**Kick-off: below-elbow myoelectric arm, medium, left**

Prosthetics clinics want an arm for adults who have lost a hand below the elbow. It has a five-finger hand and is controlled by the wearer's own forearm muscles. Clinics order from our catalogue by side and hand size, and send a scan of the limb. We expect to make 300 a year. This is a premium product: function and reliability come before cost.

What it must do:

- Make a fist, a hook, a tip pinch with the index finger, a side grip as on a key, and a pointing finger.
- Carry 30 kg hung in four hooked fingers, without drawing motor power. Each knuckle then holds 3.4 N m.
- Lift 1.2 kg on any fingertip and 1.1 kg on the thumb tip.
- Close the fingers at 90°/s and the thumb at 50°/s.
- Take a knock on the back of a finger, or 50 N from any side on the thumb, without damage.
- Let the palm be set anywhere within at least 300° about the forearm, and stay there against 1.2 N m.

Limits:

- Complete arm, for the reference limb: 1.1 kg.
- Wrist to middle fingertip: 200 mm at most. Palm, without the thumb: 95 mm wide at most.
- Supply 7.2 V nominal, 6 A (43 W) at most, with 12 hours of wear on a charge.

What it must fit:

- The reference limb ends 165 mm behind the wrist line. Every limb differs, and limbs change, so a clinic must be able to renew what fits the limb and keep the hand, with hand tools.
- Two surface electrodes of 27 x 18 x 9.5 mm, over the muscles that bend and straighten the wrist.
- USB-C charging from a medical adapter to IEC 60601-1. The arm must be dead while it charges.

It's worn all day in sweat, dust and splashes, but not under water. It must hold a wet glass.

Processes and suppliers are open.

## Design

## What a hanging bag does to one finger

30 kg is 295 N, or 74 N a finger. The 3.4 N m at the knuckle means that the load hangs 46 mm from its axis. It may hang for minutes, so the drive must lock without current.

The other hard case is 1.2 kg on a straight fingertip. The outer joint is coupled to the knuckle at 1.1 to 1, which lengthens the lever. For the middle finger it is 44 + 43.5 + 1.1 x 43.5 = 135 mm. That asks 11.8 N x 0.135 m = 1.59 N m with the finger level, and about 1.7 at the worst tilt, with return spring and finger weight.

## Where the drives can go

| Choice | Option | At the brief's limits | Result |
|---|---|---|---|
| Finger drive | Cord on a 10 mm radius | 3.4 N m / 10 mm = 340 N in the cord, and a brake to hold it | Out |
| | Worm wheel of 14 mm in the knuckle | 3.4 N m / 7 mm = 486 N on the teeth | Out |
| | Lead screw in the palm, pulling a rod | About 250 N on a ball thrust bearing; locks itself | Chosen |
| Motor place | In line behind the screw | The little finger's motor would end 2 mm from the wrist face, and stand out of the palm's side, which narrows there | Out |
| | Beside the screw, through a spur pair | Folds back under the screw | Chosen |
| Thumb swing | Sixth motor in the palm | Less than 9 mm is left between 12 mm motors | Out |
| | By the other hand, with detents | No motor or signal | Chosen |
| Wrist | Motor | The thumb's 48 mN m motor would need a further 25:1 for 1.2 N m, and a third command | Out |
| | By hand, with friction | Two muscle signals stay free for open and close | Chosen |

## A finger that pulls hard and gives way to a blow

Each finger motor is 12 x 26 mm and gives 24 mN m for short times. A 14:50 pair turns an M4 x 0.7 screw. The screw's lead angle is 3.6° and its friction angle about 10°, so it holds without current.

- **Pull:** 24 x 50/14 x 0.98 = 84 mN m gives about 199 N at the nut. The guides take a tenth.
- **Torque:** 179 N on the open finger's arm of 10.4 mm is about 1.85 N m, against 1.7 needed. The arm grows to 13.8 mm at 45°.
- **Speed:** 20.3 mm of stroke is 29 turns. A motor of 6,250 rpm would take 0.99 s for them without load, but the return spring always loads it. With the finger's weight that is up to 80 N mm at the closed knuckle, or about 8 N at the nut and 24 x 8/199 = 1 mN m at the motor. It costs at most 6,250/28 = 223 rpm, since such a motor still gives 28 mN m at standstill. So the motor is wound for 6,900 rpm. It keeps about 6,680, and 29 x 50/14 turns take 0.93 s for 90°.
- **Current:** the faster winding draws 2.6 x 6,900/6,250 = 2.9 A for 24 mN m. The plug has two pins of 1.5 A for each pole, so the peak is held to 3 A.
- **Holding:** the hooked load puts 250 N on a thrust bearing rated at 930 N static. A 5 mm collar on the screw passes it on at 250 / 12.6 mm² = 20 MPa.

The rod pulls the phalanx through two short links. Their last pin lies at the near end of a curved slot. A blow on the back of the finger closes it: the pin runs along the slot, the links fold, and the screw sees nothing. A heel keeps the links bent 7° the right way.

Two 1 mm spring-steel strips cross the phalanx and curl the outer piece. A torsion spring on the middle joint straightens the finger.

## A thumb that must be beside and opposite

The thumb swings 68° about a shaft parallel to the forearm. Sprung balls hold it at both ends, and at 57°, where its pad meets the index finger's. A 4 mm dowel, 9 mm from the shaft, stops it. 50 N at about 90 mm puts 500 N there.

Its motor lies in the thumb itself. 48 mN m through 33:35 gives about 120 N at the nut, less 11 N in its slots. On an arm of 10.2 mm that is 1.1 N m; 1.1 kg asks about 1.03, plus the thumb's weight. With the thumb opened widest the arm is only 7.5 mm, which leaves 0.8 N m. The screw stands between two thrust bearings, so a knock from either side meets balls.

## A wrist set by hand

Five nested wave springs press the rotor's flange with 250 N. With a friction of 0.2 on both faces, 250 N x 0.2 x (17.7 + 14.5 mm) = 1.6 N m. The threaded collar sets it, and a clamp screw locks the collar. Lugs stop the turn at ±175° and save the cable.

## A socket that changes while the hand stays

An inner socket follows the scan. Its brim closes in by 6 mm at each side and 4 mm behind, above the elbow's bony points, and the arm hangs on it. An outer socket carries the battery and the wrist. Four M4 screws join it to the wrist, so a new socket takes the old hand. They pass through aluminium bushes, which are bonded into the socket's wall.

## Power, boards and leads

A bought two-cell pack of 2,200 mAh sits in a bulge of the outer socket. A charging board sits behind the USB port, a controller on the end of the wrist spigot, and a driver board under the hand's back cover. A plug in the port holds the load switch off.

One 3 mm lead passes through the wrist. Its three-turn coil takes up the twist. The thumb's lead has its slack inside a silicone bellows.

## Materials and processes at 300 arms

| Pieces | Material | Process, and what it asks |
|---|---|---|
| Both sockets | PA12 | Sintered from the scan; no tool for a shape used once |
| Palm shell, back cover, port bezel | PA12 | Sintered; bosses and ledges in one piece |
| Chassis, knuckle bases, proximal phalanges, thumb bracket | Aluminium 7075-T6 | Milled; inside corners take a cutter's radius |
| Distal pieces, thumb housing, motor holders | Aluminium 6061-T6 | Milled |
| Wrist base and rotor; collar | Aluminium 7075-T6; 6061-T6 | Turned, then milled |
| Socket bushes | Aluminium 6061-T6 | Turned |
| Finger nut rods; thumb nut | Brass C360; phosphor bronze | Milled, tapped |
| Lead screws | Stainless 303 | Turned; a relief lets the thread run out |
| Pivots, swing shaft; detent plate | Stainless 420, hardened | Turned and ground; laser cut |
| Coupling strips | Spring steel 301 | Laser cut, eyes reamed |
| Glove, bellows, sleeve, pads | Silicone | Pressed; pads moulded onto the metal |

Motors, bearings, electrodes, battery, connectors and dowels are bought.

## Assembly and service

Each finger is built complete with its drive, then screwed to the chassis from the palm's side. The thumb goes in before the fingers. Driver board, shell, cover and glove follow, then the bellows, which is bonded. The wrist is built onto the chassis, and the socket comes last. Two of the back cover's screws lie under the glove, so reaching the driver board means cutting the bellows' bond and lifting the glove.

## Check against the brief

- **Five grips:** hook, tip pinch and pointing are met in motion, with one drive for each digit; fist and side grip are to be tested. Thumb position is set by the other hand. How two muscle signals choose among the grips has yet to be laid down for the controller, and tried by a wearer.
- **30 kg:** to be tested. The bearing has a factor of 3.7, and three M3 screws pass the pull on to the inner socket, about 100 N each if they share it evenly. But they sit on the back, while the bag hangs before the palm; what that moment adds to them has to be worked out. The printed wall round the four socket screws is the weak place. Bare screws would press on it with (295/4 + 12.4 N m / 50 mm) / (4 x 3.5 mm²) = 23 MPa. Sintered PA12 bears only about twice that, too little for a bag that swings, so aluminium bushes of 8 mm are bonded into the four holes: 322 N / (8 x 3.5 mm²) = 11.5 MPa. Between them and the socket's end 4.4 mm of wall is left. Without help from the bond it takes 322 N / (2 x 4.4 x 3.5 mm²) = 10.5 MPa in shear, where PA12 bears some 25, so the test must include a swinging bag. The limb's comfort under the brim needs a wearer.
- **1.2 kg on a fingertip:** to be tested. The open finger has 1.85 N m against 1.7, but for about 1 s at a time, and the motor is bought to a specification that a sample must confirm.
- **1.1 kg on the thumb:** missed at rated torque with the thumb wide open, where 0.8 N m stands against about 1.0. The motor's short peak of 62 mN m just reaches it there. With the thumb's own weight it needs a motor as fast, but with 48 x 1.1 / 0.8 = 66 mN m for short times; its length, current and plug have to be checked.
- **Speed:** to be tested. Averaged over the travel, the fingers reach 90° / 0.93 s = 97°/s against their return springs and weight, and the thumb 54°/s without load. The drag of the grease isn't counted, and both slow under load.
- **Knocks:** to be tested.
- **Wrist:** range met, 350° against 300°. Holding 1.2 N m is to be tested, since 1.6 N m rests on an assumed friction. The base's stop lug is only 1.1 mm wide at its narrow end, so a forced twist could damage it. The lug must be made wider before release, and the range has 50° to spare for that.
- **Mass:** estimated at 970 g against 1.1 kg; to be weighed.
- **Size:** met, 179 mm long against 200, and 84 mm wide over the grip ribs against 95.
- **43 W:** to be tested; the driver is to hold the sum to 6 A, which is 43 W at 7.2 V.
- **12 hours:** to be tested. Idling at 0.15 A takes 1.8 Ah, and 0.4 Ah is left for grips: some 290 at 5 A s each.
- **Renewing the socket:** met, four screws and the plugs.
- **Reference limb:** length met; the inner socket's floor lies 13 + 150 + 2.2 = 165 mm behind the wrist's face, where the limb ends.
- **Electrodes:** size met; both lie in windows of the inner socket, 27.2 x 18.2 mm for 27 x 18. One is on the palm's side and one on the back; whether they meet the two muscles has to be measured on the wearer.
- **Dead while charging:** to be tested; a plug in the port is to hold the load switch off. The adapter is bought to IEC 60601-1.
- **Sweat, dust and splashes:** to be tested. Boards are to be varnished and the thumb's root is sealed, but the finger linkages are open and need cleaning and grease. The thrust bearings are of 100Cr6, which rusts in sweat: a stainless type is needed, and its load rating has to be checked.
- **Wet glass:** to be tested; ribs on the palm and grooves in the pads are there for it.
- **Cost:** not costed.

I have yet to put the thumb's stronger motor, the wrist's wider stop lug and the stainless thrust bearings into the model that follows. They hold up the release.

design.py (build123d, millimetres) builds the pieces and their assembly, and ends with product, the parts list, where each made piece names the folder of its shop programs. Its other words: bodies: what moves as one, the first standing still; joins: how the copies of a body hold; joints: a tree, each at 0 in the pose drawn; stops: copies that meet at the end of a range; loops: pins that close a linkage; couples: gears, screws, belts and cables; followers: pushed along until they touch; springs: their two ends; cables: drawn only; order: each copy with the way it comes from, and how far; show: about six seconds of the product at work; stands: false if it is held, hung or bolted down; mounted: what a wall, door or bench holds; bends: pressed aside as the other moves; carries: the load of its use; yearly: how many are made in a year; spec: the ratings, loads, sizes and flows of such a product; drives: what moves each axis; tools: tool points with their payload. Part 1 of 4:

FILE: design.py
"""Below-elbow myoelectric arm: socket, passive wrist, and a left hand with five lead-screw drives."""

import functools
import math
from bisect import bisect
from itertools import accumulate

from build123d import *


# ---- Fits
PRESS = 0.02  # a pin's or shaft's press hole is reamed so much under size
RUN = 0.03  # play of a running pivot
PIN = 2  # link pins, ISO 8734
PIVOT = 3  # finger and thumb pivots
PIVOT_GRIP, PIVOT_HEAD, PIVOT_HEAD_T, PIVOT_TAP, PIVOT_SEAT = 12.5, 4.3, 0.6, 5.2, 1.3
KNUCKLE_HEAD_T = 4.5  # long heads stand in the gaps between the knuckles
M2_CLEAR, M2_SINK = 2.2, 4.5

# ---- Wrist. Its pieces are turned about their z, which points to the fingers; z = 0 is the collar's face
WRIST_Z = 179.5
WRIST_RANGE = 175
COLLAR_D, COLLAR_H, COLLAR_BEVEL, COLLAR_LIP = 53, 13, 4, 1.6
SPIGOT_D, SPIGOT_H, SPIGOT_BORE = 47, 15, 38
BASE_FLANGE, FLANGE_CHAMFER = 1.5, 0.3
COLLAR_THREAD, COLLAR_PITCH, TAKE_UP = 42, 1, 0.5  # sets the friction; half a turn is left, for a third more
COLLAR_END = BASE_FLANGE - COLLAR_H + TAKE_UP
BOSS_TOP, BOSS_RELIEF, BOSS_RELIEF_D, BOSS_RECESS = -5.7, 2, 40.4, 37.4
BASE_FACE, BASE_WEB, BASE_HUB, BASE_HUB_END = -7.8, 3, 22, -21.5
JOURNAL_D, JOURNAL_END, CABLE_BORE, CABLE_BUSH_T, CABLE_SLIT = 16, -21, 10, 1.5, 1.5
BUSH_D, BUSH_L, BUSH_PILOT = 18, 10, 26  # ISO 3547 bush
FLANGE_D, FLANGE_T, NECK_D, NECK_TOP, PILOT_D, PILOT_H = 38.6, 2.5, 32, 1, 13, 1.5  # rotor
FRICTION_T, THRUST_T, THRUST_D = 1, 0.5, (16.2, 32)  # the journal pilots the thrust washer
WAVE_D, WAVE_T, WAVE_H, WAVE_SPRINGS, WAVE_SEAT_D = (26.4, 31.6), 0.4, 1.6, 5, 32  # nested: 250 N, and 1.6 N m of friction
FLANGE_TOP = -COLLAR_LIP - FRICTION_T
FLANGE_UNDER = FLANGE_TOP - FLANGE_T
BUSH_TOP = FLANGE_UNDER - THRUST_T - TAKE_UP - 0.1
WAVE_SEAT = FLANGE_UNDER - THRUST_T - WAVE_H - (WAVE_SPRINGS - 1) * WAVE_T
SEAL_Z, SEAL_CORD, SEAL_ROOT, SEAL_GROOVE = -18.4, 1.5, 13.8, 2
STOP_R, STOP_H, STOP_RELIEF = (16.2, 18.5), 2.1, 1.6  # a lug on the rotor meets one in the base
ROTOR_STOP = 6  # degrees
BASE_STOP = 360 - 2 * WRIST_RANGE - ROTOR_STOP
ROTOR_SCREWS = [(x, y) for x in (-10, 10) for y in (-5.8, 5.8)]
ROTOR_SCREW_SEAT = FLANGE_UNDER + 3.2
CLAMP_AT, CLAMP_SLIT, CLAMP_SEAT, CLAMP_NOTCH = (23.6, -7.4), 1, 5, 5.6  # the collar's tangential screw, on the back
SPANNER_D, SPANNER_DEEP, SPANNER_TURN = 2.5, 2.5, -20  # a pin spanner sets the collar by this hole
SOCKET_SCREW_H, SOCKET_SCREW_R, SOCKET_SCREW_TURN = 8.5, 27.2, 33
SOCKET_BUSH = (4.4, 8, 3.65)  # bore, outside and length; it spreads a screw's load in the printed wall, and ends 0.05 short of the spigot
SEMS_HEAD, SEMS_WASHER = (7, 2.6), (8, 0.8)  # JIS B 1188: an M4 pan head on a captive small washer
SOCKET_SCREW_TURNS = [SOCKET_SCREW_TURN + 90 * k for k in range(4)]
CONTROLLER_D, CONTROLLER_HOLE, CONTROLLER_SCREW_R, CONTROLLER_SCREW_TURNS = 46.8, 13, 21, (50, 140, 270)
BOARD_T, POWER_SOCKET_R, ELECTRODE_SOCKET_R = 1, 15, 12

# ---- Socket. z is the height above its end
SOCKET_ROWS = [(0, -27.2, 27.2, 27.2), (13, -28.8, 27.8, 28.1), (29, -31.2, 28.4, 29.4), (46, -33.8, 30.6, 31.6), (62, -36.8, 33.6, 34.4), (78, -39.1, 36, 36.8),
               (102, -41.2, 39, 39.4), (134, -42.6, 42, 41.4), (165, -42.5, 43.4, 42.2), (195, -42.2, 44, 42.4), (211, -41.6, 45.4, 42.4), (226, -40.6, 50, 42.2),
               (248, -37.9, 57, 41.6), (270, -33.8, 62, 40.2), (285, -29.2, 63.5, 38.4), (295, -24.8, 64, 36.8), (306, -18.6, 65, 35.2)]
SOCKET_WALL, SOCKET_BORE_H = 2.6, 24
SOCKET_RIM = [(-30, 304), (-10, 302), (5, 300), (22, 296), (35, 289), (44, 277), (48, 260), (47.5, 238), (45, 218), (52, 205)]  # trim line: x, z
SOCKET_BAND = 9  # the rim is solid for so far, and seats the inner socket
BULGE_TURN, BULGE_HALF, BULGE_SQUARE = 43, 33, 4.5
BULGE_RISE = [(88, 49.5), (163, 55)]  # z, distance of its face from the axis
BULGE_RAMP = [(70, 0), (75, 0.12), (78, 0.4), (81, 0.76), (86, 1), (162, 1), (166, 0.87), (169, 0.58), (173, 0.3), (180, 0.08), (190, 0)]
# The inner socket leans with the stump
LINER_ROWS = [(150, -24, 8, 15), (153, -28, 13, 19), (160, -32, 20, 23.5), (175, -35, 29, 28), (195, -35.6, 37, 30.4), (218, -33.2, 43.5, 31.3), (248, -27.7, 52.4, 32),
              (275, -22.5, 58.7, 32.5), (300, -17.9, 64.5, 33), (316, -17.6, 68.4, 34)]
LINER_WALL, LINER_LEAN = 2.2, 12
LINER_RIM = [(-30, 311), (-11, 311.5), (5, 309.5), (23, 306.5), (40, 299), (50, 290), (53.5, 278), (52.2, 266), (52.4, 260), (55, 257.5), (60, 257)]
# On the thumb's side each rim is cut back to a land of 1.2 to 2, so that it has no feather edge
SOCKET_NOTCH, LINER_NOTCH = [(10, 218, 7), (26, 277)], [(13.8, 258, 5), (17.5, 292)]
# The brim closes in above the elbow's three bony points, and the arm hangs on them
BRIM, BRIM_GRIP = [(262, 0), (272, 0.1), (280, 0.5), (287, 0.9), (293, 1), (300, 0.85), (308, 0.35), (316, 0.1)], (6, 4)  # at each side, and behind
PULL_IN_AT, PULL_IN_WAY, PULL_IN_D, PULL_IN_WALL = (-5, 0, 172), (-0.1, 1, -0.75), 16, 1.4  # a sock draws the limb in and leaves through this tube
SPOUT, PULL_IN_SEAT, PULL_IN_BED = (27, 32), 37, 0.15  # the inner socket's spout laps into the tube, which drains the cup; a film of silicone beds it
SPOUT_R = PULL_IN_D / 2 + PULL_IN_WALL
PULL_IN_R = SPOUT_R + PULL_IN_BED + PULL_IN_WALL
LINER_SCREW_H, LINER_SCREW_TURNS, LINER_SCREW_GRIP, INSERT = 286, (92, 114, 136), 4.4, (4, 4)  # on the back
ELECTRODE, ELECTRODE_AT, ELECTRODE_Y = (27, 18, 9.5), (4, 212), 27.6
BATTERY, BATTERY_H, BATTERY_SEAT, BATTERY_LEAN, FOAM_T, FOAM_FITTED = (72, 36, 17), 125, 46.4, 4, 2, 1.5
HOOK_T, HOOK_W, HOOK_BARB, HOOK_LEAD, HOOK_X, LEDGE_H, BATTERY_PLAY = 1.8, 14, 1.3, 4.5, 16, 9, 0.3  # the battery snaps in between two ledges and four hooks, which reach past its round edges
MAIN_SWITCH_H, MAIN_SWITCH_TURN, MAIN_SWITCH_R, MAIN_SWITCH_LEAN, MAIN_SWITCH_PANEL = 66, 172, 32.9, 8, 2.4  # on the back
ROCKER_HOLE, ROCKER_BEZEL, ROCKER_LIP, ROCKER_DEPTH, ROCKER_BALL, ROCKER_TIP, ROCKER_TABS, ROCKER_TAB = 15, 18, 1.8, 12, 12.2, 10, 3.5, (4.8, 0.8, 7)
PORT_H, PORT_TURN, PORT_R, PORT_LEAN = 43.5, 36, 30.7, 8
BEZEL, BEZEL_FLANGE, PORT_SCREWS = (17, 12.5), (29, 20.4), 21.5
PORT_SINK, PORT_PAD, PORT_FLANGE_T, PORT_BOARD, PORT_POSTS = 0.8, 4.6, 2.4, 9.5, 15  # depths below the skin, but for the flange's thickness and the posts' spacing
USB, USB_MOUTH, USB_H = (8.9, 3.2), (8.4, 2.6), 9  # USB Type-C receptacle
CHARGER, CHARGER_SHIFT = (44, 22), 7

# ---- Palm. x runs from the wrist to the fingers, y to the thumb, z out of the palm
# Rows: x, y0, y1, z0, z1, fullness, height of the widest line
PALM_ROWS = [(0.4, -23.4, 23.4, -23.2, 23.2, 2, 0), (5, -27.8, 27.8, -23.3, 22.4, 2.2, -0.6), (9, -31.4, 31.4, -23.3, 21.8, 2.5, -1.2), (13, -34.3, 34.3, -23.3, 21.4, 2.8, -1.6),
             (20, -37.3, 37.3, -23.2, 20.8, 3.4, -2), (30, -39.4, 39.4, -23, 20, 4, -2), (42, -40.7, 40.7, -22.8, 19, 4.6, -2), (55, -41.5, 41.5, -22.4, 18.2, 5.4, -2),
             (67, -41.5, 41.5, -22.1, 17.6, 6, -2), (76, -41.5, 41.5, -21.5, 16.8, 5.6, -2), (86, -41.3, 41.3, -19.8, 14, 4.8, -2), (97, -41, 41, -16.4, 12, 4.4, -2)]
GLOVE_T, SHELL_T, COVER_T = 1.2, 1.3, 2.3
SPLIT_Z, SEAM, BAND_X = -8, 0.2, 14  # the seam between shell and back cover; the glove's band round the wrist
GLOVE_EDGE, SHELL_EDGE = [(59.5, -45), (64, 0), (64.5, 45)], [(64, -45), (70, 3), (65, 45)]  # between them the shell's rim stands flush with the glove, and guards its edge
# Studs on the glove's inside snap through the shell and the cover's tongue: along its front, down both sides, under the ribs and round the bellows' foot. Each is at x and an angle
SHELL_STUDS = [(58.5, 126), (60, 110), (61, 90), (61.5, 70), (61.5, 54), (56.5, 162), (61.5, 18), *((x, 186) for x in (23, 37, 47, 56)), (52, -6), (61.5, -6),
               (30, 122), (46, 128), (48, 92), (14, 90), (28, 92), (42, 80), (48, 52)]
TONGUE_STUDS, STUD_D, STUD_BARB, STUD_HEAD = [(x, -7) for x in (18, 26, 40)], 3, 0.5, 1.3
CHEEK = [(65.5, 15), (70.5, 8), (82.5, 3), (84.5, -9)]  # the shell's end, from the side
COVER_KNUCKLE, COVER_DIP = 7.5, 4  # the cover's edge past each knuckle, and back between them
VALLEY_X, VALLEY_R, VALLEY_DEEP = (73, 91), 12, 1  # soft valleys run back from between the knuckles
RIBS, LONG_RIBS, RIB_X, RIB_PITCH, RIB_W, RIB_H = 10, 2, 22.5, 4, 2.4, 1.05
RIB_SLOPES, RIB_ENDS = (0.2, 0.08), (-10, 13.5)
THUMB_WINDOW = [(-2, 8.5), (8, 8.5), (12, 7.5), (24, 7.5), (33, 14), (36, 45), (-2, 45)]  # under the bellows
THUMB_SILL, THUMB_FLOOR = [(-5, 11), (5, 11), (8.5, 6), (13, 3.5), (25, 3.5), (31, 7), (45, 7)], (2, 3.2)  # the window from the side, and a floor under the pleat
THUMB_NOTCH = [(-1, 14.5), (33, 14.5), (34, 30), (47, 38), (47, 45), (-1, 45)]  # lets the shell lift off past the thumb; a tongue of the cover fills it
SEAM_X, SEAM_TURN, SEAM_BEAD = (46, 64), 50, 0.3  # the glove's moulding seam, beside the thumb
BUTTON, BUTTON_X, BUTTON_SEAT, BUTTON_LIP, BUTTON_RIM, BUTTON_TOP = (18, 14), 63, -20.4, 1, 1.5, -22.9
CHASSIS_FACE, CHASSIS_TOP, GROOVE_FLOOR = 8, 11.8, 9.8  # chassis
WALL_X, WALL_BACK, WALL_HALF, CHASSIS_RIB, CHASSIS_RIB_T, CHASSIS_WAIST, CHASSIS_CORNER = 6.5, -13, 14.5, 1, 2.4, 7.5, 3.1
SHELL_SCREWS, SHELL_SEAT = [(19, -8), (47, -18.4), (47, 18.4)], 13.8
COVER_SCREWS, COVER_SEAT = [(4.2, -5), (4.2, 5)], -17  # under the glove's band
CHEEK_SCREW, LEDGE_Z, LEDGE_T = (-7, 6.9), -0.5, 1.8  # from the outer knuckles
TIE_SCREWS, TIE_T, TIE_BAR = [(76.2, 0.2), (80.2, 0.2)], 0.8, (76.4, 80, -6.2, 6.6)
DRIVER_X, DRIVER_HALF, DRIVER_Z, STANDOFF = (17, 70), 22.5, -16, 24
STANDOFFS = [(28, 9), (58, -19.1), (58, 0), (58, 18.6)]
TIE_LEAD, LEAD_TIE_Z, LEAD_TIE_TURN = 3, -1, -60  # the thumb's lead is tied to the first standoff
SWITCH, SWITCH_GAP = (3, 2.5, 1.6), 0.3
BUTTON_SKIN, BUTTON_CATCH, BUTTON_NECK = 1.2, 0.5, 0.9  # the button sits on a ledge of the cover like a grommet
SOCKET_SH6, SOCKET_SH3, SOCKET_POWER = (8, 4.25, 2.9), (5, 4.25, 2.9), (12.8, 6.1, 2)  # JST SH and Molex Pico-Lock: width, depth, height
SOCKET_DF52, DF52_INSET = (8.6, 2.8, 1.75), 3  # Hirose DF52 with eight pins, for the finger motors; its mouth lies so far in from the board's edge
SOCKET_BATTERY = (15.8, 6.1, 2)  # Pico-Lock with eight pins: the battery's plug fits no other socket, and no other plug fits here
PLUG_OUT, PLUG_GRIP = 2.5, 0.05  # a plug is so much wider than its socket's mouth
MOTOR_SOCKETS_Y, THUMB_SOCKET_Y, WRIST_SOCKET_AT = (15.3, 5.1, -5.1, -15.3), 14, (25, -14)

# ---- Fingers. x runs along the finger from its knuckle, z to the palm's side
KNUCKLE_Z = -4
# name: knuckle x, y, fan angle, knuckle to middle joint, middle joint to tip
FINGERS = {"index": (83.5, 30, 4.8, 38, 49.5), "middle": (86, 10.6, 2.6, 44, 49.5), "ring": (85, -10, -1.3, 38, 49.5), "little": (81.5, -30, -2.5, 35.5, 38.5)}
KNUCKLE_RANGE = 90
MIDDLE_Z = 2
COUPLER_A, COUPLER_B = (6.3, -3.8), (3, 6.2)  # from the knuckle, and from the middle joint: it turns 1.1 times the knuckle all the way
COUPLER_BENDS, COUPLER_T, COUPLER_W, COUPLER_EYE = ((13, -1.9), (-0.8, 8.4)), 1, (2.8, 3.1), 2.2
BLADE_HALF, HUB_HALF, DISTAL_HALF, CHANNEL_HALF, SIDE_PLAY = 2.1, 4.5, 4.7, 3.6, 0.1
FORK_HALF, TIP_FORK_HALF = HUB_HALF + SIDE_PLAY, DISTAL_HALF + SIDE_PLAY
KNUCKLE_HUB, KNUCKLE_EYE, KNUCKLE_NECK = 2.8, 2.6, 2.5
ROOT_EAR, TIP_EAR, PIVOT_SINK = 4.5, 4.2, 4.6
DRIVE_PIN, SLOT = (11.5, 8.5), ((15.1, 8), (18.5, 6))  # the drive pin lies at the slot's near end
NOTCH_X, WINDOW_X, BRIDGE_BACK, CHANNEL_Z = 17.5, 22.5, 10, (-3.6, 11.2)
DISTAL_HUB, DISTAL_EYE, DISTAL_X, SCOOP_X, SCOOP_Z = 3, 2.4, 5.3, 9.5, 2.6
DISTAL_RISE = 0.24  # of the tip, as a share of the length
PAD_X, PAD_WRAP, PAD_KEY, PAD_RIB_PITCH, PAD_RIB_DEEP = 12.5, 1.4, (3, 2), 3, 0.35
# The return spring, of square wire, gives 29 N mm open and 61 closed, at 1140 MPa. That is 31 to 35 at the open knuckle, where the finger's weight asks 13 at most
SPRING_WIRE, SPRING_D, SPRING_COILS, SPRING_PITCH = 0.7, 7.4, 9, 0.72
SPRING_SLOT, SPRING_ROOM, ARBOR = 3.75, 4.4, (3.2, 6, 6)
SPRING_LEGS, SPRING_LEG_TURN, SPRING_FREE, SPRING_HOLE = (7.8, 8), 13, 90, 1.1
ROD_Z, ROD_W, ROD_EYE, ROD_PLAY, FORK_T = 11.5, 7, 2.2, 0.05, 2.5
FORK_PLAY, SLOT_LINK_HALF = 0.25, 2.7  # the fork link's sheet varies by 0.13 in thickness
FORK_GAP = FORK_T + FORK_PLAY
FORK_LINK, SLOT_LINK, SLOT_FORK, LINK_EYE, LINK_WAIST, LINK_BARREL = 7.3, 11.5, 6.4, 1.9, 1.1, 2.3
KNEE, KNEE_FOLD, HEEL = 7, 120, (-4.2, -2.2)  # the slot link's heel keeps the two links bent toward the knuckle, the way a blow folds them
SLOT_EYE = (SLOT_LINK * math.cos(math.radians(KNEE)), SLOT_LINK * math.sin(math.radians(KNEE)))
FORK_X = DRIVE_PIN[0] - math.sqrt((FORK_LINK + SLOT_EYE[0]) ** 2 + SLOT_EYE[1] ** 2 - (ROD_Z - DRIVE_PIN[1]) ** 2)
LINK_SLOPE = math.degrees(math.atan2(ROD_Z - DRIVE_PIN[1], DRIVE_PIN[0] - FORK_X) + math.atan2(SLOT_EYE[1], FORK_LINK + SLOT_EYE[0]))
SCREW_D, SCREW_PITCH, SCREW_Z, SCREW_JOURNAL, WHEEL_SEAT = 4, 0.7, 4.5, 3, 2.6
BEARING_D, BEARING_W, BEARING_RING, BEARING_RELIEF, END_FLOAT, SEAT_PLAY = 7, 3, 4.3, 5.6, 0.2, 0.02  # 683; its outer ring slides into the seat, and finds its own depth
THRUST_BEARING_D, THRUST_BEARING_W, RACE_T = 8, 3.5, 1  # F3-8M, 930 N static; 74 N on a hooked finger put 250 N on it
SCREW_COLLAR_D, SCREW_COLLAR_T, SCREW_RELIEF, SCREW_CHAMFER = 5, 1, 1.5, 0.15  # a collar on each lead screw hands the grip's load to its thrust bearing
NOSE_D, NOSE_BUSH_D, NOSE_BUSH_L = 2, 5, 2  # ISO 2795 bush
WALL_FRONT, WALL_REAR, LEG_HALF, LEG_Z, LEG_SCREW = -13, -18.5, 7.6, 1.6, (-15.75, 5.6)
THRUST_FLOOR, ROD_CHANNEL_Z = WALL_REAR + SCREW_COLLAR_T + THRUST_BEARING_W, 8.9
NUT_X, NUT_L, NUT_BACK, WING_HALF, ROD_STROKE = -19, 5.4, 1.3, 4.5, 20.3
ROD_UNDER, ROD_TOP = ROD_CHANNEL_Z + ROD_PLAY, GROOVE_FLOOR - KNUCKLE_Z - ROD_PLAY
GUIDE_END, GUIDE_UNDER, GUIDE_TOP, GUIDE_GAP, GUIDE_ROOM, GUIDE_HALF = -28.5, 7, CHASSIS_FACE - KNUCKLE_Z, 1.95, 5.5, 6.7
TONGUE_X, TONGUE_HALF = -9, CHANNEL_HALF - 0.3
HOLDER_X, HOLDER_T, HOLDER_HALF, HOLDER_SCREW_Y = -45, 4, 7, 5.2
GEAR_W, GEAR_GAP, BACKLASH = 2.5, 0.4, 0.02
FINGER_GEARS, THUMB_GEARS = (0.3, 14, 50, 0.4), (0.3, 33, 35, 0.4)  # module, teeth of pinion and wheel, the pinion's shift
FINGER_CENTRES, THUMB_CENTRES = (module * (pinion + wheel) / 2 for module, pinion, wheel, _ in (FINGER_GEARS, THUMB_GEARS))
MOTOR_D, MOTOR_L, MOTOR_HEAD, ENCODER = 12, 26, 11, (10, 4.5)
FINGER_MOTOR_L, FINGER_HEAD = 19, 7  # a finger's motor is shorter than the thumb's, and its planetary head has one stage
FINGER_SHAFT, THUMB_SHAFT, SHAFT_FLAT, MOTOR_BOSS, MOTOR_SCREWS, MOTOR_GRIP = 2, 2, 0.2, 5, 8.6, 2.6
SCREW_TAIL, WHEEL_ROOM = HOLDER_T + GEAR_GAP + GEAR_W + 0.2, 4.6

# ---- Thumb. It swings about an axis along the hand; in its own frame x runs along it, y to its nail, z to the viewer
SWING_AT, SWING_START, SWING_RANGE = (19, 15), 15, 68
THUMB_AT, THUMB_OPEN, THUMB_WIDE = (20.3, 24.6, 5.4), 31, 50
THUMB_PIVOT, ANCHOR, NUT_PIN = (10, 4), (9.5, -6.5), (27.5, 5)
TIP_PIVOT, TIP_LEVER, TIP_L, TIP_DOME = (64, -6), 12, 28, 7
THUMB_ROWS = [(-6, -12.6, 11.6, -9.9, 9.9, 3.6, 0), (20, -13, 11.6, -9.9, 9.9, 3.6, 0), (35, -12.8, 11.6, -9.8, 9.8, 3.6, 0), (48, -11.8, 11.5, -9.4, 9.4, 3.5, 0), (62, -10.5, 11.2, -8.7, 8.7, 3.3, 0)]
THUMB_END, THUMB_FLAT, THUMB_FLAT_X = ((57.8, 12), (60.6, -12)), 9.6, 19
THUMB_TAIL, TAIL_BEVEL, GEAR_CASE_T, GEAR_CASE, GEAR_CASE_Z = -5.4, 10.5, 1, (-10.9, 10.75), (3.4, 5.8)  # the halves close round the gears
THUMB_HOLDER_X, THUMB_BLOCK_X, THUMB_BLOCK_T, THUMB_SEAT = 3, 41.3, 4.6, 7
BULKHEAD_T, BULKHEAD_GAP, SHIM = 3, (2, 8.3), (3, 6, 0.5)  # the tip links pass between bulkhead and rib; the shim is chosen to leave 0.03 of end play at most
THUMB_SCREW_Y, THUMB_SIDE_SEAT, THUMB_ROOM = -0.4, 8.2, (-11.35, 9.5)
THUMB_BLADE, TIP_LINK_T, ANCHOR_LINK_T, TRUNNION, THUMB_NUT_L, TIP_EYE = 4.6, 1.5, 1.2, 3, 7, 3.3
NUT_TRAVEL, SLIDER_W, SLIDER_Z, SLIDER_PLAY = (-3, 6.25), 2.1, 8.6, 0.05  # the trunnions' flat ends run in a slot of each half
LEAD_WINDOW, BLOCK_EAR = (23, 32), (4, 1.7)
CHEEK_T, CHEEK_EYE, THUMB_PIN_L, THUMB_PIN_HEAD, THUMB_PIN_HEAD_T, THUMB_PIN_TAP = 2.7, 3.4, 6, 4.2, 0.6, 3
SWING_SHAFT, SWING_HEAD, SWING_THREAD, SWING_HUB, SWING_X, LUG_R, LUG_T = 4, 5, 3, 8.2, (7.6, 22), 4, 4.9
SWING_DRAW, SWING_WEB = 2.8, 11.2  # the bracket goes in so far forward, with its springs slack; the shaft's shoulder then draws it home
# Two pairs of balls ride on a hardened plate. One drops in at both ends of the swing, and holds 0.6 N m, which puts 0.8 N m on the wrist.
# The other drops in at PINCH, where the thumb's pad meets the index finger's, and holds 0.4 N m
DETENT_PLATE_R, DETENT_PLATE_T, DETENT_R, DETENT_SEAT, DETENT_BALL, DETENT_TURN, PINCH = 8, 1, 5.2, 2.8, 3.5, 69.5, 57
DETENT_WIRE, DETENT_COILS, DETENT_FITTED, DETENT_FREE = 0.7, 8, 9.5, 11.9
# Two horns of the bracket meet a dowel. 60 N on the open thumb are 580 N there, and bend it with 290 MPa
SWING_STOP_R, SWING_STOP_TURN, STOP_PIN, STOP_BOSS, STOP_NOTCH, HORN, HORN_R, HORN_TURN = 9, 180, (4, 10), 3.6, 4.4, 6.3, 4, 15
TIP_ROWS = [(-4, -5.4, 14.6, -7.3, 7.3, 3, 0), (4, -6, 14, -7.6, 7.6, 2.8, 0), (14, -5.6, 11.8, -7.6, 7.6, 2.5, 0), (21, -3.4, 10.3, -6.6, 6.6, 2.3, 0), (TIP_L, -1.6, 9.6, -5.6, 5.6, 2.2, 0)]
TIP_GROOVES = (10, 13, 16, 19)
NAIL, NAIL_DEEP = [(12, 14), (16, 9.2), (21, 7.8), (30, 7.8)], 0.35  # the sunk nail's edge, from the side
TIP_PAD = [(5.5, -8), (6, 0), (9.5, 4.6), (30, 4.4)]  # the pad lies on the near side of this line
# Rings of the sleeve: outer end, inner end, half the depth, how far the near side bows toward the palm
SLEEVE_RINGS = [((-17.4, 4.1), (9.3, -25.6), 15.6, 0), ((-16.6, 8.2), (11, -26), 17.5, 1), ((-13.6, 10.9), (12.9, -25.2), 17.2, 1), ((-8, 12.6), (15.2, -22.6), 16.8, 1),
                ((0, 13.2), (18.5, -20.2), 16.2, 1), ((10, 13.2), (23, -18.2), 15.4, 0.5), ((18, 13.6), (27.6, -16.9), 13.4, 0), ((23.5, 13.8), (31.8, -16), 11.9, 0), ((27.8, 12.9), (35.2, -14.1), 11.1, 0)]
# The bellows is a closed ring, drawn in the palm's frame. Each row runs across its folds: mouth, crest, valley, crest, valley, foot.
BELLOWS = [[(25.5, 45.5, 11.5), (23, 41, 9), (22, 32, 8.5), (23.5, 47.5, 2), (25.5, 41, 1), (24.5, 38, 0)],
           [(14.5, 42, 11.5), (11, 38.5, 8.5), (13.5, 32, 7.5), (10, 43, 3), (12, 36, 2.5), (13, 33.5, 0)],
           [(5.5, 38, 17), (-1.5, 35.5, 14), (5, 30.5, 13), (-3, 30.5, 10.5), (3, 27.5, 9.5), (4, 24.5, 7)],
           [(3.5, 36, 25), (-4, 32.5, 24), (3, 28, 22.5), (-6.5, 25, 22), (2, 22.5, 21), (3, 22, 19)],
           [(5, 33.5, 32.5), (-2.5, 28, 33.5), (2.5, 24.5, 29), (-5.5, 19, 30), (1, 14, 24.5), (2.5, 12.5, 20)],
           [(12.5, 29.5, 38), (6, 22.5, 39.5), (7, 19, 33.5), (1.5, 12, 35.5), (5, 8.5, 28), (6, 6, 22)],
           [(22.5, 26.5, 38), (18, 19, 40), (16, 16, 34), (12.5, 8, 36), (14, 6.5, 28), (15, 4, 21)],
           [(32.5, 23.5, 36), (30, 16.5, 38), (26, 14, 32.5), (24.5, 6.5, 34), (23.5, 6, 27.5), (24, 5, 20.5)],
           [(39.5, 23, 30.5), (39, 18, 30.5), (31.5, 16, 28.5), (34.5, 10.5, 29), (35.5, 9, 24.5), (33.5, 9, 19.5)],
           [(42, 27, 25), (38.5, 23.5, 25), (30.5, 21.5, 23.5), (37.5, 20.5, 23.5), (42, 19.5, 22.5), (39, 20, 18.5)],
           [(42.5, 36, 20.5), (36, 35.5, 21.5), (28, 28.5, 15.5), (36, 36, 17), (42, 38, 17.5), (41, 36.5, 15.5)],
           [(37, 46, 13), (34.5, 41.5, 11.5), (27.5, 34, 11.5), (38, 48, 5), (40, 43, 4), (38.5, 40, 3)]]
SLEEVE_T, BELLOWS_T, FOLD_L, BOOT_SEAM, BOOT_FOOT = 1.4, 1, 3.2, (0.7, 1.5), 3.2  # the wall swells where it is bonded

# ---- Where the frames lie
HAND = Location(Plane((0, 0, WRIST_Z), x_dir=(0, 0, -1), z_dir=(0, -1, 0)))
WRIST = Location(Plane((0, 0, WRIST_Z), x_dir=(1, 0, 0), z_dir=(0, 0, -1)))
SOCKET = Pos(0, 0, WRIST_Z + COLLAR_H)
CONTROLLER = SOCKET * Pos(0, 0, SPIGOT_H)
DRIVER = HAND * Pos(0, 0, DRIVER_Z) * Rot(180, 0, 0)
SWING = Pos(0, *SWING_AT) * Rot(SWING_START, 0, 0)
THUMB_ON_SWING = Pos(*THUMB_AT) * Rot(0, 0, THUMB_OPEN)
THUMB, HAND_ON_THUMB = HAND * SWING * THUMB_ON_SWING, (SWING * THUMB_ON_SWING).inverse()
KNUCKLES = {name: Pos(x, y, KNUCKLE_Z) * Rot(0, 0, fan) for name, (x, y, fan, _, _) in FINGERS.items()}
ALONG_X = Location(Plane((0, 0, 0), x_dir=(0, 0, 1), z_dir=(1, 0, 0)))
ALONG_Y, AGAINST_Y, FLIP = Rot(-90, 0, 0), Rot(90, 0, 0), Rot(180, 0, 0)
UP, DOWN = (Align.CENTER, Align.CENTER, Align.MIN), (Align.CENTER, Align.CENTER, Align.MAX)


def on_socket(turn, height, radius, lean=0):
    """A frame on the socket's wall: z points outward, x up the arm; turn counts from the palm's side toward the thumb."""
    return Rot(0, 0, turn) * Location(Plane((0, -radius, height), x_dir=(0, 0, 1), z_dir=(0, -1, 0))) * Rot(0, -lean, 0)


PORT = on_socket(PORT_TURN, PORT_H, PORT_R, PORT_LEAN)
BATTERY_BED = on_socket(BULGE_TURN, BATTERY_H, BATTERY_SEAT, BATTERY_LEAN)
MAIN_SWITCH = on_socket(MAIN_SWITCH_TURN, MAIN_SWITCH_H, MAIN_SWITCH_R, MAIN_SWITCH_LEAN)
PULL_IN = Location(Plane(PULL_IN_AT, z_dir=PULL_IN_WAY))
ELECTRODES = [Pos(ELECTRODE_AT[0], 0, 0) * on_socket(turn, ELECTRODE_AT[1], ELECTRODE_Y) for turn in (0, 180)]


# ==== Sketches and smooth bodies

def outline(points, radius=0):
    """A polygon; a third number in a point rounds that corner, and radius rounds the others."""
    corners = [Vector(p[0], p[1]) for p in points]
    turning = sum(a.X * b.Y - b.X * a.Y for a, b in zip(corners, corners[1:] + corners[:1]))
    with BuildSketch(mode=Mode.PRIVATE) as sketch:
        Polygon(*(corners if turning > 0 else corners[::-1]), align=None)
        for corner, p in zip(corners, points):
            if r := p[2] if len(p) > 2 else radius:
                fillet(sketch.vertices().sort_by_distance(corner)[0], r)
    return sketch.sketch


def span(x0, x1, y0, y1, radius=0):
    return outline([(x0, y0), (x1, y0), (x1, y1), (x0, y1)], radius)


def disc(at, radius):
    return Face(Wire.make_circle(radius, Plane((*at, 0))))


def polar(radius, turn):
    return radius * math.cos(math.radians(turn)), radius * math.sin(math.radians(turn))


def strap(a, ra, b, rb):
    """Two circles and their common tangents."""
    a, b = Vector(a), Vector(b)
    way = (b - a).normalized()
    lean = math.degrees(math.acos((ra - rb) / (b - a).length))
    left, right = way.rotate(Axis.Z, lean), way.rotate(Axis.Z, -lean)
    return Face(Wire([Edge.make_three_point_arc(a + left * ra, a - way * ra, a + right * ra), Edge.make_line(a + right * ra, b + right * rb),
                      Edge.make_three_point_arc(b + right * rb, b + way * rb, b + left * rb), Edge.make_line(b + left * rb, a + left * ra)]))


def slab(plane, sketch, low, high, mode=Mode.ADD):
    """Extrudes a sketch drawn in plane from low to high along its normal."""
    return extrude([plane.offset(low) * face for face in sketch.faces()], amount=high - low, dir=plane.z_dir, mode=mode)


def across(sketch, half, mode=Mode.ADD):
    """Extrudes a side view (x, z) evenly to both sides."""
    return slab(Plane.XZ, sketch, -half, half, mode)


def bore(place, d, depth):
    """A flat-ended hole from place along its z."""
    with Locations(place):
        Cylinder(d / 2, depth, align=UP, mode=Mode.SUBTRACT)


def tapped(place, d, pitch, depth, drilled):
    """A blind thread from place along its z, with the tap drill's hole and point."""
    core = (d - pitch) / 2
    add(spun([(0, 0), (d / 2, 0), (d / 2, depth), (core, depth), (core, drilled), (0, drilled + 0.6 * core)]).moved(place), mode=Mode.SUBTRACT)


def countersunk(place, depth):
    """A clearance hole for an M2 countersunk screw, from place along its z."""
    add(spun([(0, -2), (M2_SINK / 2, -2), (M2_SINK / 2, 0), (M2_CLEAR / 2, (M2_SINK - M2_CLEAR) / 2), (M2_CLEAR / 2, depth), (0, depth)]).moved(place), mode=Mode.SUBTRACT)


def spun(profile):
    """A body of revolution about z from points (radius, z)."""
    return Solid.revolve(Face(Wire.make_polygon([(r, 0, z) for r, z in profile])), 360, Axis.Z)


def eased(rows, at):
    """The row at a first value, on curves through the rows that never overshoot them."""
    k = min(max(bisect([r[0] for r in rows], at) - 1, 0), len(rows) - 2)
    rate = lambda i: [(b - a) / (rows[i + 1][0] - rows[i][0]) for a, b in zip(rows[i], rows[i + 1])]
    slope = lambda i: rate(0) if i == 0 else rate(i - 1) if i == len(rows) - 1 else [2 * p * q / (p + q) if p * q > 0 else 0 for p, q in zip(rate(i - 1), rate(i))]
    h = rows[k + 1][0] - rows[k][0]
    t = min(max((at - rows[k][0]) / h, 0), 1)
    return (at, *((1 + 2 * t) * (1 - t) ** 2 * a + t * (1 - t) ** 2 * h * p + t * t * (3 - 2 * t) * b + t * t * (t - 1) * h * q
                  for a, b, p, q in list(zip(rows[k], rows[k + 1], slope(k), slope(k + 1)))[1:]))


def on_section(row, turn):
    """A point of a row's outline; turn runs from 0 at y1 over z1 to pi at y0."""
    x, y0, y1, z0, z1, n, mid = row
    c, s = math.cos(turn), math.sin(turn)
    r = (abs(c) ** n + abs(s) ** n) ** (-1 / n)
    return Vector(x, (y0 + y1) / 2 + (y1 - y0) / 2 * r * c, mid + (z1 - mid if s > 0 else mid - z0) * r * s)


def section(row):
    """A row's outline: two splines that meet on the widest line."""
    edges = []
    for way in (1, -1):
        fine = [on_section(row, way * k * math.pi / 240) for k in range(241)]
        run = [0, *accumulate((b - a).length for a, b in zip(fine, fine[1:]))]
        spots = [(bisect(run, s := run[-1] * k / 14) - 1, s) for k in range(1, 14)]
        points = [fine[0], *(fine[i] + (fine[i + 1] - fine[i]) * ((s - run[i]) / (run[i + 1] - run[i])) for i, s in spots), fine[-1]]
        edges.append(Edge.make_spline(points, [Vector(0, 0, k * way * run[-1] / 14) for k in (1, -1)], parameters=list(range(15)), scale=False))
    return Wire(edges)


def row_at(rows, x, wall=0):
    """The row at x, drawn in by wall."""
    row, before, after = eased(rows, x), eased(rows, x - 0.5), eased(rows, x + 0.5)
    return (x, *(row[i] + wall * math.hypot(1, after[i] - before[i]) * (1 if i % 2 else -1) for i in range(1, 5)), *row[5:])


def body(rows, wall=0, dome=0, count=14, past=0):
    """A smooth solid along x through rows. wall draws it in, dome closes its far end over that length, past lengthens both ends."""
    first, last = rows[0][0] - past, rows[-1][0] + past - dome
    laid = [row_at(rows, first + (last - first) * k / (count - 1), wall) for k in range(count)]
    for turn in (15, 30, 44, 57, 69, 78, 85) if dome else ():
        x, y0, y1, z0, z1, n, mid = row_at(rows, last + (dome - wall) * math.sin(math.radians(turn)), wall)
        f, y = math.cos(math.radians(turn)), (y0 + y1) / 2
        laid.append((x, y + (y0 - y) * f, y + (y1 - y) * f, mid + (z0 - mid) * f, mid + (z1 - mid) * f, n, mid))
    return Solid.make_loft([section(r) for r in laid])


def largest(part):
    return max(part.solids(), key=lambda s: s.volume)


# ==== Socket

def socket_radius(turn, z):
    """From the middle of the row at z to the skin, with the battery's bulge blended in."""
    _, x0, x1, half = eased(SOCKET_ROWS, z)
    c, s = math.cos(turn), math.sin(turn)
    plain = 1 / math.hypot(2 * c / (x1 - x0), s / half)
    off = turn - math.radians(BULGE_TURN - 90)
    if math.cos(off) <= 0:
        return plain
    bulge = ((math.cos(off) / eased(BULGE_RISE, z)[1]) ** BULGE_SQUARE + abs(math.sin(off) / BULGE_HALF) ** BULGE_SQUARE) ** (-1 / BULGE_SQUARE)
    return plain + eased(BULGE_RAMP, z)[1] * math.log1p(math.exp(bulge - plain))


@functools.cache
def socket_body(wall):
    heights = [0, 9, 18, 27, 36, 45, 53, 60, 65, *range(69, 91, 3), 94, 99, 106, 115, 125, 135, 144, 151, 156, *range(160, 179, 3), 182, 187, 193, *range(200, 300, 9), 306]
    rings = []
    for z in heights[2 * bool(wall):]:
        _, x0, x1, _ = eased(SOCKET_ROWS, z)
        turns = [math.radians(135 + 9 * k) for k in range(40)]
        radii = [socket_radius(t, z) - wall * math.hypot(1, (socket_radius(t, z + 3) - socket_radius(t, z - 3)) / 6) for t in turns]
        rings.append(Wire([Edge.make_spline([((x0 + x1) / 2 + r * math.cos(t), r * math.sin(t), z) for r, t in zip(radii, turns)], periodic=True, parameters=list(range(41)))]))
    return Solid.make_loft(rings)


UPRIGHT = Plane((0, 0, 0), x_dir=(0, 0, 1), z_dir=(0, 1, 0))


def liner_row(z, wall=0, grip=(0, 0)):
    z, x0, x1, y0, y1, *rest = row_at([(z, x0, x1, -half, half, 2.2, 0) for z, x0, x1, half in LINER_ROWS], z, wall)
    side, behind = (eased(BRIM, z)[1] * full for full in grip)
    return z, x0 + behind, x1, y0 + side, y1 - side, *rest


@functools.cache
def liner_body(wall, grip=(0, 0)):
    heights = [150 + max(wall, 0), 154, 157, 161, 166, 173, 181, *range(190, 260, 14), *range(260, 317, 7 if any(grip) else 14)]
    return Solid.make_loft([UPRIGHT * section(liner_row(z, wall, grip)) for z in heights])


def on_liner(turn):
    """A frame on the inner socket's outside, at the height of its screws; z points outward."""
    before, at, after = (UPRIGHT.from_local_coords(on_section(liner_row(LINER_SCREW_H), math.radians(turn + k))) for k in (-1, 0, 1))
    return Location(Plane(at, x_dir=(0, 0, 1), z_dir=(after - before).cross(Vector(0, 0, 1))))


LINER_SCREWS = [on_liner(turn) for turn in LINER_SCREW_TURNS]


def below_rim(rim, inset=0):
    """All that lies under a trim line, seen from the palm's side."""
    points = [(x - inset * min(max(x / 40, 0), 1), 0, z - inset * min(max((52 - x) / 25, 0), 1)) for x, z in rim]
    corners = [points[-1], (90, 0, points[-1][2]), (90, 0, -5), (-60, 0, -5), (-60, 0, points[0][2]), points[0]]
    edge = Wire([Edge.make_spline(points), *(Edge.make_line(a, b) for a, b in zip(corners, corners[1:]))])
    return Solid.extrude(Face(edge).moved(Pos(0, -70, 0)), (0, 140, 0))


def rim_notch(half):
    """Cuts a notch into the thumb's side of a socket, even about its middle."""
    slab(Plane.YZ, outline([*half, *((-y, *rest) for y, *rest in half[::-1])]), 30, 90, Mode.SUBTRACT)


def battery_cradle(mode):
    """A bed, two ledges and four hooks."""
    length, width, high = BATTERY
    end, side, back = length / 2 + BATTERY_PLAY, width / 2 + BATTERY_PLAY, -FOAM_FITTED - high
    slab(Plane(BATTERY_BED), span(-end - 1, end + 1, -side - 1, side + 1), 0, 9, mode)
    for s in (1, -1):
        slab(Plane(BATTERY_BED), span(s * end, s * (end + 2), 4 - side, side - 4), -LEDGE_H, 9, mode)
        hook = outline([(s * y, z) for y, z in ((side, 9), (side, back), (width / 2 - HOOK_BARB, back), (width / 2 - HOOK_BARB, back - 0.6), (side + 0.5, back - HOOK_LEAD),
                                                (side + HOOK_T, back - HOOK_LEAD), (side + HOOK_T, 9))])
        for x in (-HOOK_X, HOOK_X):
            slab(Plane(BATTERY_BED * Location(Plane.YZ)), hook, x - HOOK_W / 2, x + HOOK_W / 2, mode)

def make_outer_socket():
    with BuildPart() as room:
        add(socket_body(SOCKET_WALL))
        add(below_rim(SOCKET_RIM, SOCKET_BAND), mode=Mode.INTERSECT)
        slab(Plane(PORT), disc((0, 0), BEZEL_FLANGE[0] / 2 + 1), -PORT_PAD, 3, Mode.SUBTRACT)  # pad for the bezel
        battery_cradle(Mode.SUBTRACT)
        slab(Plane(MAIN_SWITCH), disc((0, 0), ROCKER_BEZEL / 2 + 2), -MAIN_SWITCH_PANEL, 6, Mode.SUBTRACT)
        slab(Plane(PULL_IN), disc((0, 0), PULL_IN_R + SOCKET_WALL - 0.6), PULL_IN_SEAT, 80, Mode.SUBTRACT)
        for place in LINER_SCREWS:
            slab(Plane(place), disc((0, 0), 6), -3, 14, Mode.SUBTRACT)
    with BuildPart() as socket:
        add(socket_body(0))
        add(below_rim(SOCKET_RIM), mode=Mode.INTERSECT)
        add(room.part, mode=Mode.SUBTRACT)
        add(liner_body(-0.1), mode=Mode.SUBTRACT)
        rim_notch(SOCKET_NOTCH)
        r = SPIGOT_D / 2 + 0.15  # takes the wrist's 47 x 15 spigot
        add(spun([(0, -1), (r + 0.5, -1), (r + 0.5, 0), (r, 0.5), (r, SOCKET_BORE_H), (0, SOCKET_BORE_H)]), mode=Mode.SUBTRACT)
        for turn in SOCKET_SCREW_TURNS:
            seat = on_socket(turn, SOCKET_SCREW_H, SOCKET_SCREW_R)
            bore(seat, SEMS_WASHER[0] + 0.6, 3)
            bore(seat * FLIP, SOCKET_BUSH[1] + 0.1, 6)  # a bush is bonded in
        with BuildSketch(Plane(PORT).offset(2)):
            Ellipse(BEZEL[0] / 2 + 0.3, BEZEL[1] / 2 + 0.3)
        extrude(amount=-PORT_PAD - 3, mode=Mode.SUBTRACT)
        for x in (-PORT_SCREWS / 2, PORT_SCREWS / 2):
            bore(PORT * Pos(x, 0, -PORT_SINK), 4.2, 3)
            bore(PORT * Pos(x, 0, -PORT_PAD - 1), 2.3, PORT_PAD + 1)
        bore(MAIN_SWITCH, ROCKER_BEZEL + 0.6, 6)
        bore(MAIN_SWITCH * FLIP, ROCKER_HOLE, 6)
        bore(PULL_IN, 2 * (PULL_IN_R + PULL_IN_BED), 80)
        for place in LINER_SCREWS:
            add(spun([(0, -2), (1.7, -2), (1.7, LINER_SCREW_GRIP - 1.66), (3.36, LINER_SCREW_GRIP), (3.5, LINER_SCREW_GRIP), (3.5, 14), (0, 14)]).moved(place), mode=Mode.SUBTRACT)
    return largest(socket.part)


def make_inner_socket():
    length, width, _ = ELECTRODE
    with BuildPart() as room:
        add(liner_body(LINER_WALL, BRIM_GRIP))
        for place in ELECTRODES:
            slab(Plane(place), span(-length / 2 - 3, length / 2 + 3, -width / 2 - 3, width / 2 + 3, 6), 0, 8, Mode.SUBTRACT)  # frames
    with BuildPart() as liner:
        add(liner_body(0))
        add(below_rim(LINER_RIM), mode=Mode.INTERSECT)
        (shoulder, end), r = SPOUT, SPOUT_R
        add(spun([(0, 15), (PULL_IN_R, 15), (PULL_IN_R, shoulder), (r, shoulder), (r, end - 0.4), (r - 0.4, end), (0, end)]).moved(PULL_IN))
        add(room.part, mode=Mode.SUBTRACT)
        rim_notch(LINER_NOTCH)
        for place in ELECTRODES:
            slab(Plane(place), span(-length / 2 - 0.1, length / 2 + 0.1, -width / 2 - 0.1, width / 2 + 0.1, 3), -1, 9, Mode.SUBTRACT)  # windows
            slab(Plane(place), span(-length / 2 - 1.7, length / 2 + 1.7, -width / 2 - 1.7, width / 2 + 1.7, 4.5), -5, 0, Mode.SUBTRACT)
        bore(PULL_IN, PULL_IN_D, 80)
        for place in LINER_SCREWS:
            bore(place * Pos(0, 0, 1) * FLIP, INSERT[0], INSERT[1] + 2.2)
    return largest(liner.part)


def make_pull_in_tube():
    """It goes in from outside, over the spout, and ends flush with the skin."""
    inner, start = SPOUT_R + PULL_IN_BED, SPOUT[0]
    with BuildPart() as tube:
        add(spun([(inner + 0.3, start), (PULL_IN_R - 0.3, start), (PULL_IN_R, start + 0.3), (PULL_IN_R, 80), (inner, 80), (inner, start + 0.3)]))
        add(socket_body(0).moved(PULL_IN.inverse()), mode=Mode.INTERSECT)
    return tube.part


def make_electrode():
    length, width, high = ELECTRODE
    with BuildPart() as electrode:
        slab(Plane.XY, span(-length / 2, length / 2, -width / 2, width / 2, 3), 0, high - 1.5)
        slab(Plane.XY, span(-length / 2 - 1.5, length / 2 + 1.5, -width / 2 - 1.5, width / 2 + 1.5, 4.5), -1, 0)
        for x in (-10, 0, 10):
            slab(Plane.XY, span(x - 2, x + 2, -6, 6, 1), -1.5, -1)  # contacts
    return electrode.part


def make_battery():
    length, width, high = BATTERY
    with BuildPart() as battery:
        Box(length, width, high, align=DOWN)
        fillet(battery.edges().filter_by(Axis.X), 0.5)
    return battery.part


def make_battery_foam():
    with BuildPart() as foam:
        slab(Plane.XY, span(-BATTERY[0] / 2 + 3, BATTERY[0] / 2 - 3, -BATTERY[1] / 2 + 3, BATTERY[1] / 2 - 3, 3), 0, FOAM_T)
    return foam.part


def make_main_switch():
    r, (wide, thick, long) = ROCKER_HOLE / 2 - 0.15, ROCKER_TAB
    with BuildPart() as case:
        Cylinder(ROCKER_BEZEL / 2, ROCKER_LIP, align=UP)
        fillet(case.edges().group_by(Axis.Z)[-1], ROCKER_LIP / 2)
        Cylinder(r, ROCKER_DEPTH, align=DOWN)
        for s in (1, -1):
            across(outline([(s * (r - 1), -MAIN_SWITCH_PANEL), (s * (r + 0.7), -MAIN_SWITCH_PANEL), (s * (r - 0.5), -8), (s * (r - 1), -8)]), 2.5)  # sprung wings
            slab(Plane.XY, span(-wide / 2, wide / 2, s * ROCKER_TABS - thick / 2, s * ROCKER_TABS + thick / 2), -ROCKER_DEPTH - long, -ROCKER_DEPTH)
        Sphere(ROCKER_BALL / 2 + 0.2, mode=Mode.SUBTRACT)
    return case.part


def make_rocker():
    r, top, rise = ROCKER_BALL / 2, ROCKER_LIP - 0.2, ROCKER_BALL * math.tan(math.radians(ROCKER_TIP))
    with BuildPart() as rocker:
        Sphere(r)
        slab(Plane.YZ, outline([(-2 * r, -r / 2), (2 * r, -r / 2), (2 * r, top + rise), (0, top), (-2 * r, top + rise)]), -r, r, Mode.INTERSECT)
    return rocker.part


def make_port_bezel():
    with BuildPart() as bezel:
        with BuildSketch(Plane.XY.offset(-PORT_PAD)):
            Ellipse(BEZEL[0] / 2, BEZEL[1] / 2)
        extrude(amount=PORT_PAD + 0.2)
        with BuildSketch(Plane.XY.offset(0.2)):
            Ellipse(BEZEL[0] / 2 - 1.5, BEZEL[1] / 2 - 1.5)
        extrude(amount=-0.9, mode=Mode.SUBTRACT)
        with BuildSketch(Plane.XY.offset(-PORT_PAD)):
            Ellipse(BEZEL_FLANGE[0] / 2, BEZEL_FLANGE[1] / 2)
        extrude(amount=-PORT_FLANGE_T)
        for x, y, end in [(s * PORT_SCREWS / 2, 0, PORT_BOARD - 0.4) for s in (1, -1)] + [(0, s * PORT_POSTS / 2, PORT_BOARD) for s in (1, -1)]:
            slab(Plane.XY, disc((x, y), 2.3), -end, -PORT_PAD - 1)
            bore(Pos(x, y, -PORT_BOARD), 1.6, PORT_BOARD - PORT_PAD)
        with BuildSketch():
            SlotOverall(USB[0] + 0.4, USB[1] + 0.4)
        extrude(amount=-PORT_BOARD, mode=Mode.SUBTRACT)
    return bezel.part


def make_usb_socket():
    with BuildPart() as usb:
        with BuildSketch():
            SlotOverall(*USB)
        extrude(amount=USB_H)
        with BuildSketch(Plane.XY.offset(USB_H)):
            SlotOverall(*USB_MOUTH)
        extrude(amount=-6.2, mode=Mode.SUBTRACT)
    return usb.part


def make_usb_tongue():
    with BuildPart() as tongue:
        with BuildSketch(Plane.XY.offset(USB_H - 6.2)):
            SlotOverall(*USB_MOUTH)
        extrude(amount=1.5)
        slab(Plane.XY, span(-3.35, 3.35, -0.35, 0.35), USB_H - 5, USB_H - 1.3)
    return tongue.part


# ==== Boards and connectors

def board(sketch, holes):
    with BuildPart() as bare:
        slab(Plane.XY, sketch, 0, BOARD_T)
        for x, y, d in holes:
            bore(Pos(x, y, 0), d, BOARD_T)
    return bare.part


CONTROLLER_SCREWS = [polar(CONTROLLER_SCREW_R, turn) for turn in CONTROLLER_SCREW_TURNS]
CHARGER_X = (CHARGER_SHIFT - CHARGER[0] / 2, CHARGER_SHIFT + CHARGER[0] / 2)
# Sockets on each board: the middle of the mouth's foot, which faces +x
DRIVER_SOCKETS = [Pos(DRIVER_X[0] + DF52_INSET, -y, BOARD_T) * Rot(0, 0, 180) for y in MOTOR_SOCKETS_Y] + [Pos(DRIVER_X[0] + 1, -THUMB_SOCKET_Y, 0) * Rot(0, 180, 0)]
DRIVER_POWER = Pos(WRIST_SOCKET_AT[0], -WRIST_SOCKET_AT[1], 0) * Rot(0, 0, -90) * FLIP
CONTROLLER_POWER = [Rot(0, 0, turn) * Pos(POWER_SOCKET_R, 2, BOARD_T) * Rot(0, 0, 90) for turn in (0, 180)]
CONTROLLER_ELECTRODES = [Pos(x, -ELECTRODE_SOCKET_R, BOARD_T) * Rot(0, 0, 90) for x in (4, -4)]
CHARGER_SWITCH = Pos(CHARGER_SHIFT + 3, 1 - CHARGER[1] / 2, 0) * Rot(0, 0, -90) * FLIP
CHARGER_BATTERY, CHARGER_POWER = Pos(CHARGER_X[1] - 1, 0, 0) * FLIP, Pos(CHARGER_X[0] + 1, 0, 0) * Rot(0, 180, 0)


def make_charging_board():
    return board(span(*CHARGER_X, -CHARGER[1] / 2, CHARGER[1] / 2, 2), [(0, s * PORT_POSTS / 2, M2_CLEAR) for s in (1, -1)])


def make_controller_board():
    return board(disc((0, 0), CONTROLLER_D / 2), [(0, 0, CONTROLLER_HOLE), *((x, y, M2_CLEAR) for x, y in CONTROLLER_SCREWS)])


def make_driver_board():
    return board(span(*DRIVER_X, -DRIVER_HALF, DRIVER_HALF, 1.5), [(x, -y, M2_CLEAR) for x, y in STANDOFFS])


def board_socket(size):
    width, depth, high = size
    with BuildPart() as socket:
        slab(Plane.XY, span(-depth, 0, -width / 2, width / 2), 0, high)
        slab(Plane.YZ, plug_section(size), -depth + 1, 0, Mode.SUBTRACT)
    return socket.part


def plug_section(size, tight=0):
    """One corner is cut off, as a key."""
    half, high = (size[0] + tight) / 2 - 0.7, size[2]
    return outline([(-half, 0.4), (half, 0.4), (half, high - 0.9), (half - 0.5, high - 0.4), (-half, high - 0.4)])


def cable_plug(size):
    width, depth, high = size
    with BuildPart() as plug:
        slab(Plane.YZ, plug_section(size, PLUG_GRIP), -depth + 1.2, 0)
        slab(Plane.XY, span(0, PLUG_OUT, 0.3 - width / 2, width / 2 - 0.3), 0.15, high - 0.1)
    return plug.part


def make_switch():
    with BuildPart() as switch:
        Box(*SWITCH[:2], SWITCH[2] - 0.4, align=UP)
        Cylinder(0.75, SWITCH[2], align=UP)
    return switch.part


# ==== Wrist

def stop_lug(turn, wide, outer):
    """From the end; its flanks are radial."""
    return outline([polar(r, turn + side * wide / 2) for r, side in ((STOP_R[0], -1), (outer, -1), (outer, 1), (STOP_R[0], 1))])


def make_wrist_base():
    end, web, r = -COLLAR_H - SPIGOT_H, BASE_FACE - BASE_WEB, COLLAR_THREAD / 2
    shoulder, lip, rim = BASE_FLANGE - COLLAR_H, BUSH_TOP, COLLAR_D / 2
    with BuildPart() as base:
        add(spun([(SPIGOT_BORE / 2, end), (SPIGOT_D / 2 - 0.5, end), (SPIGOT_D / 2, end + 0.5), (SPIGOT_D / 2, -COLLAR_H),
                  (rim - FLANGE_CHAMFER, -COLLAR_H), (rim, FLANGE_CHAMFER - COLLAR_H), (rim, shoulder - FLANGE_CHAMFER), (rim - FLANGE_CHAMFER, shoulder),
                  (BOSS_RELIEF_D / 2, shoulder), (BOSS_RELIEF_D / 2, shoulder + BOSS_RELIEF), (r, shoulder + BOSS_RELIEF), (r, BOSS_TOP - 0.6), (r - 0.6, BOSS_TOP),
                  (BOSS_RECESS / 2, BOSS_TOP), (BOSS_RECESS / 2, BASE_FACE), (WAVE_SEAT_D / 2, BASE_FACE), (WAVE_SEAT_D / 2, WAVE_SEAT), (BUSH_PILOT / 2, WAVE_SEAT),
                  (BUSH_PILOT / 2, lip), (BUSH_D / 2 + 0.3, lip), (BUSH_D / 2, lip - 0.3), (BUSH_D / 2, lip - BUSH_L),
                  (JOURNAL_D / 2 + 0.5, lip - BUSH_L), (JOURNAL_D / 2 + 0.1, lip - BUSH_L - 1), (JOURNAL_D / 2 + 0.1, BASE_HUB_END),
                  (BASE_HUB / 2, BASE_HUB_END), (BASE_HUB / 2, web - 1.5), (SPIGOT_BORE / 2, web - 1.5)]))
        slab(Plane.XY, stop_lug(90, BASE_STOP, r - 1), BASE_FACE, BASE_FACE + STOP_H)
        for side in (1, -1):  # the cutter runs out beside the lug
            flank = Plane(Rot(0, 0, 90 + side * BASE_STOP / 2) * Pos(0, side * STOP_RELIEF / 2, 0))
            slab(flank, strap((STOP_R[0], 0), STOP_RELIEF / 2, (BOSS_RECESS / 2, 0), STOP_RELIEF / 2), BASE_FACE, 0, Mode.SUBTRACT)
        for turn in SOCKET_SCREW_TURNS:
            bore(WRIST.inverse() * SOCKET * on_socket(turn, SOCKET_SCREW_H, SPIGOT_BORE / 2 - 1), 4, 6)  # M4
        for x, y in CONTROLLER_SCREWS:
            tapped(Pos(x, -y, end), 2, 0.4, 4.8, 6)
    return base.part


SPANNER_HOLE = Rot(0, 0, SPANNER_TURN) * Pos(COLLAR_D / 2, 0, CLAMP_AT[1]) * Rot(0, -90, 0)
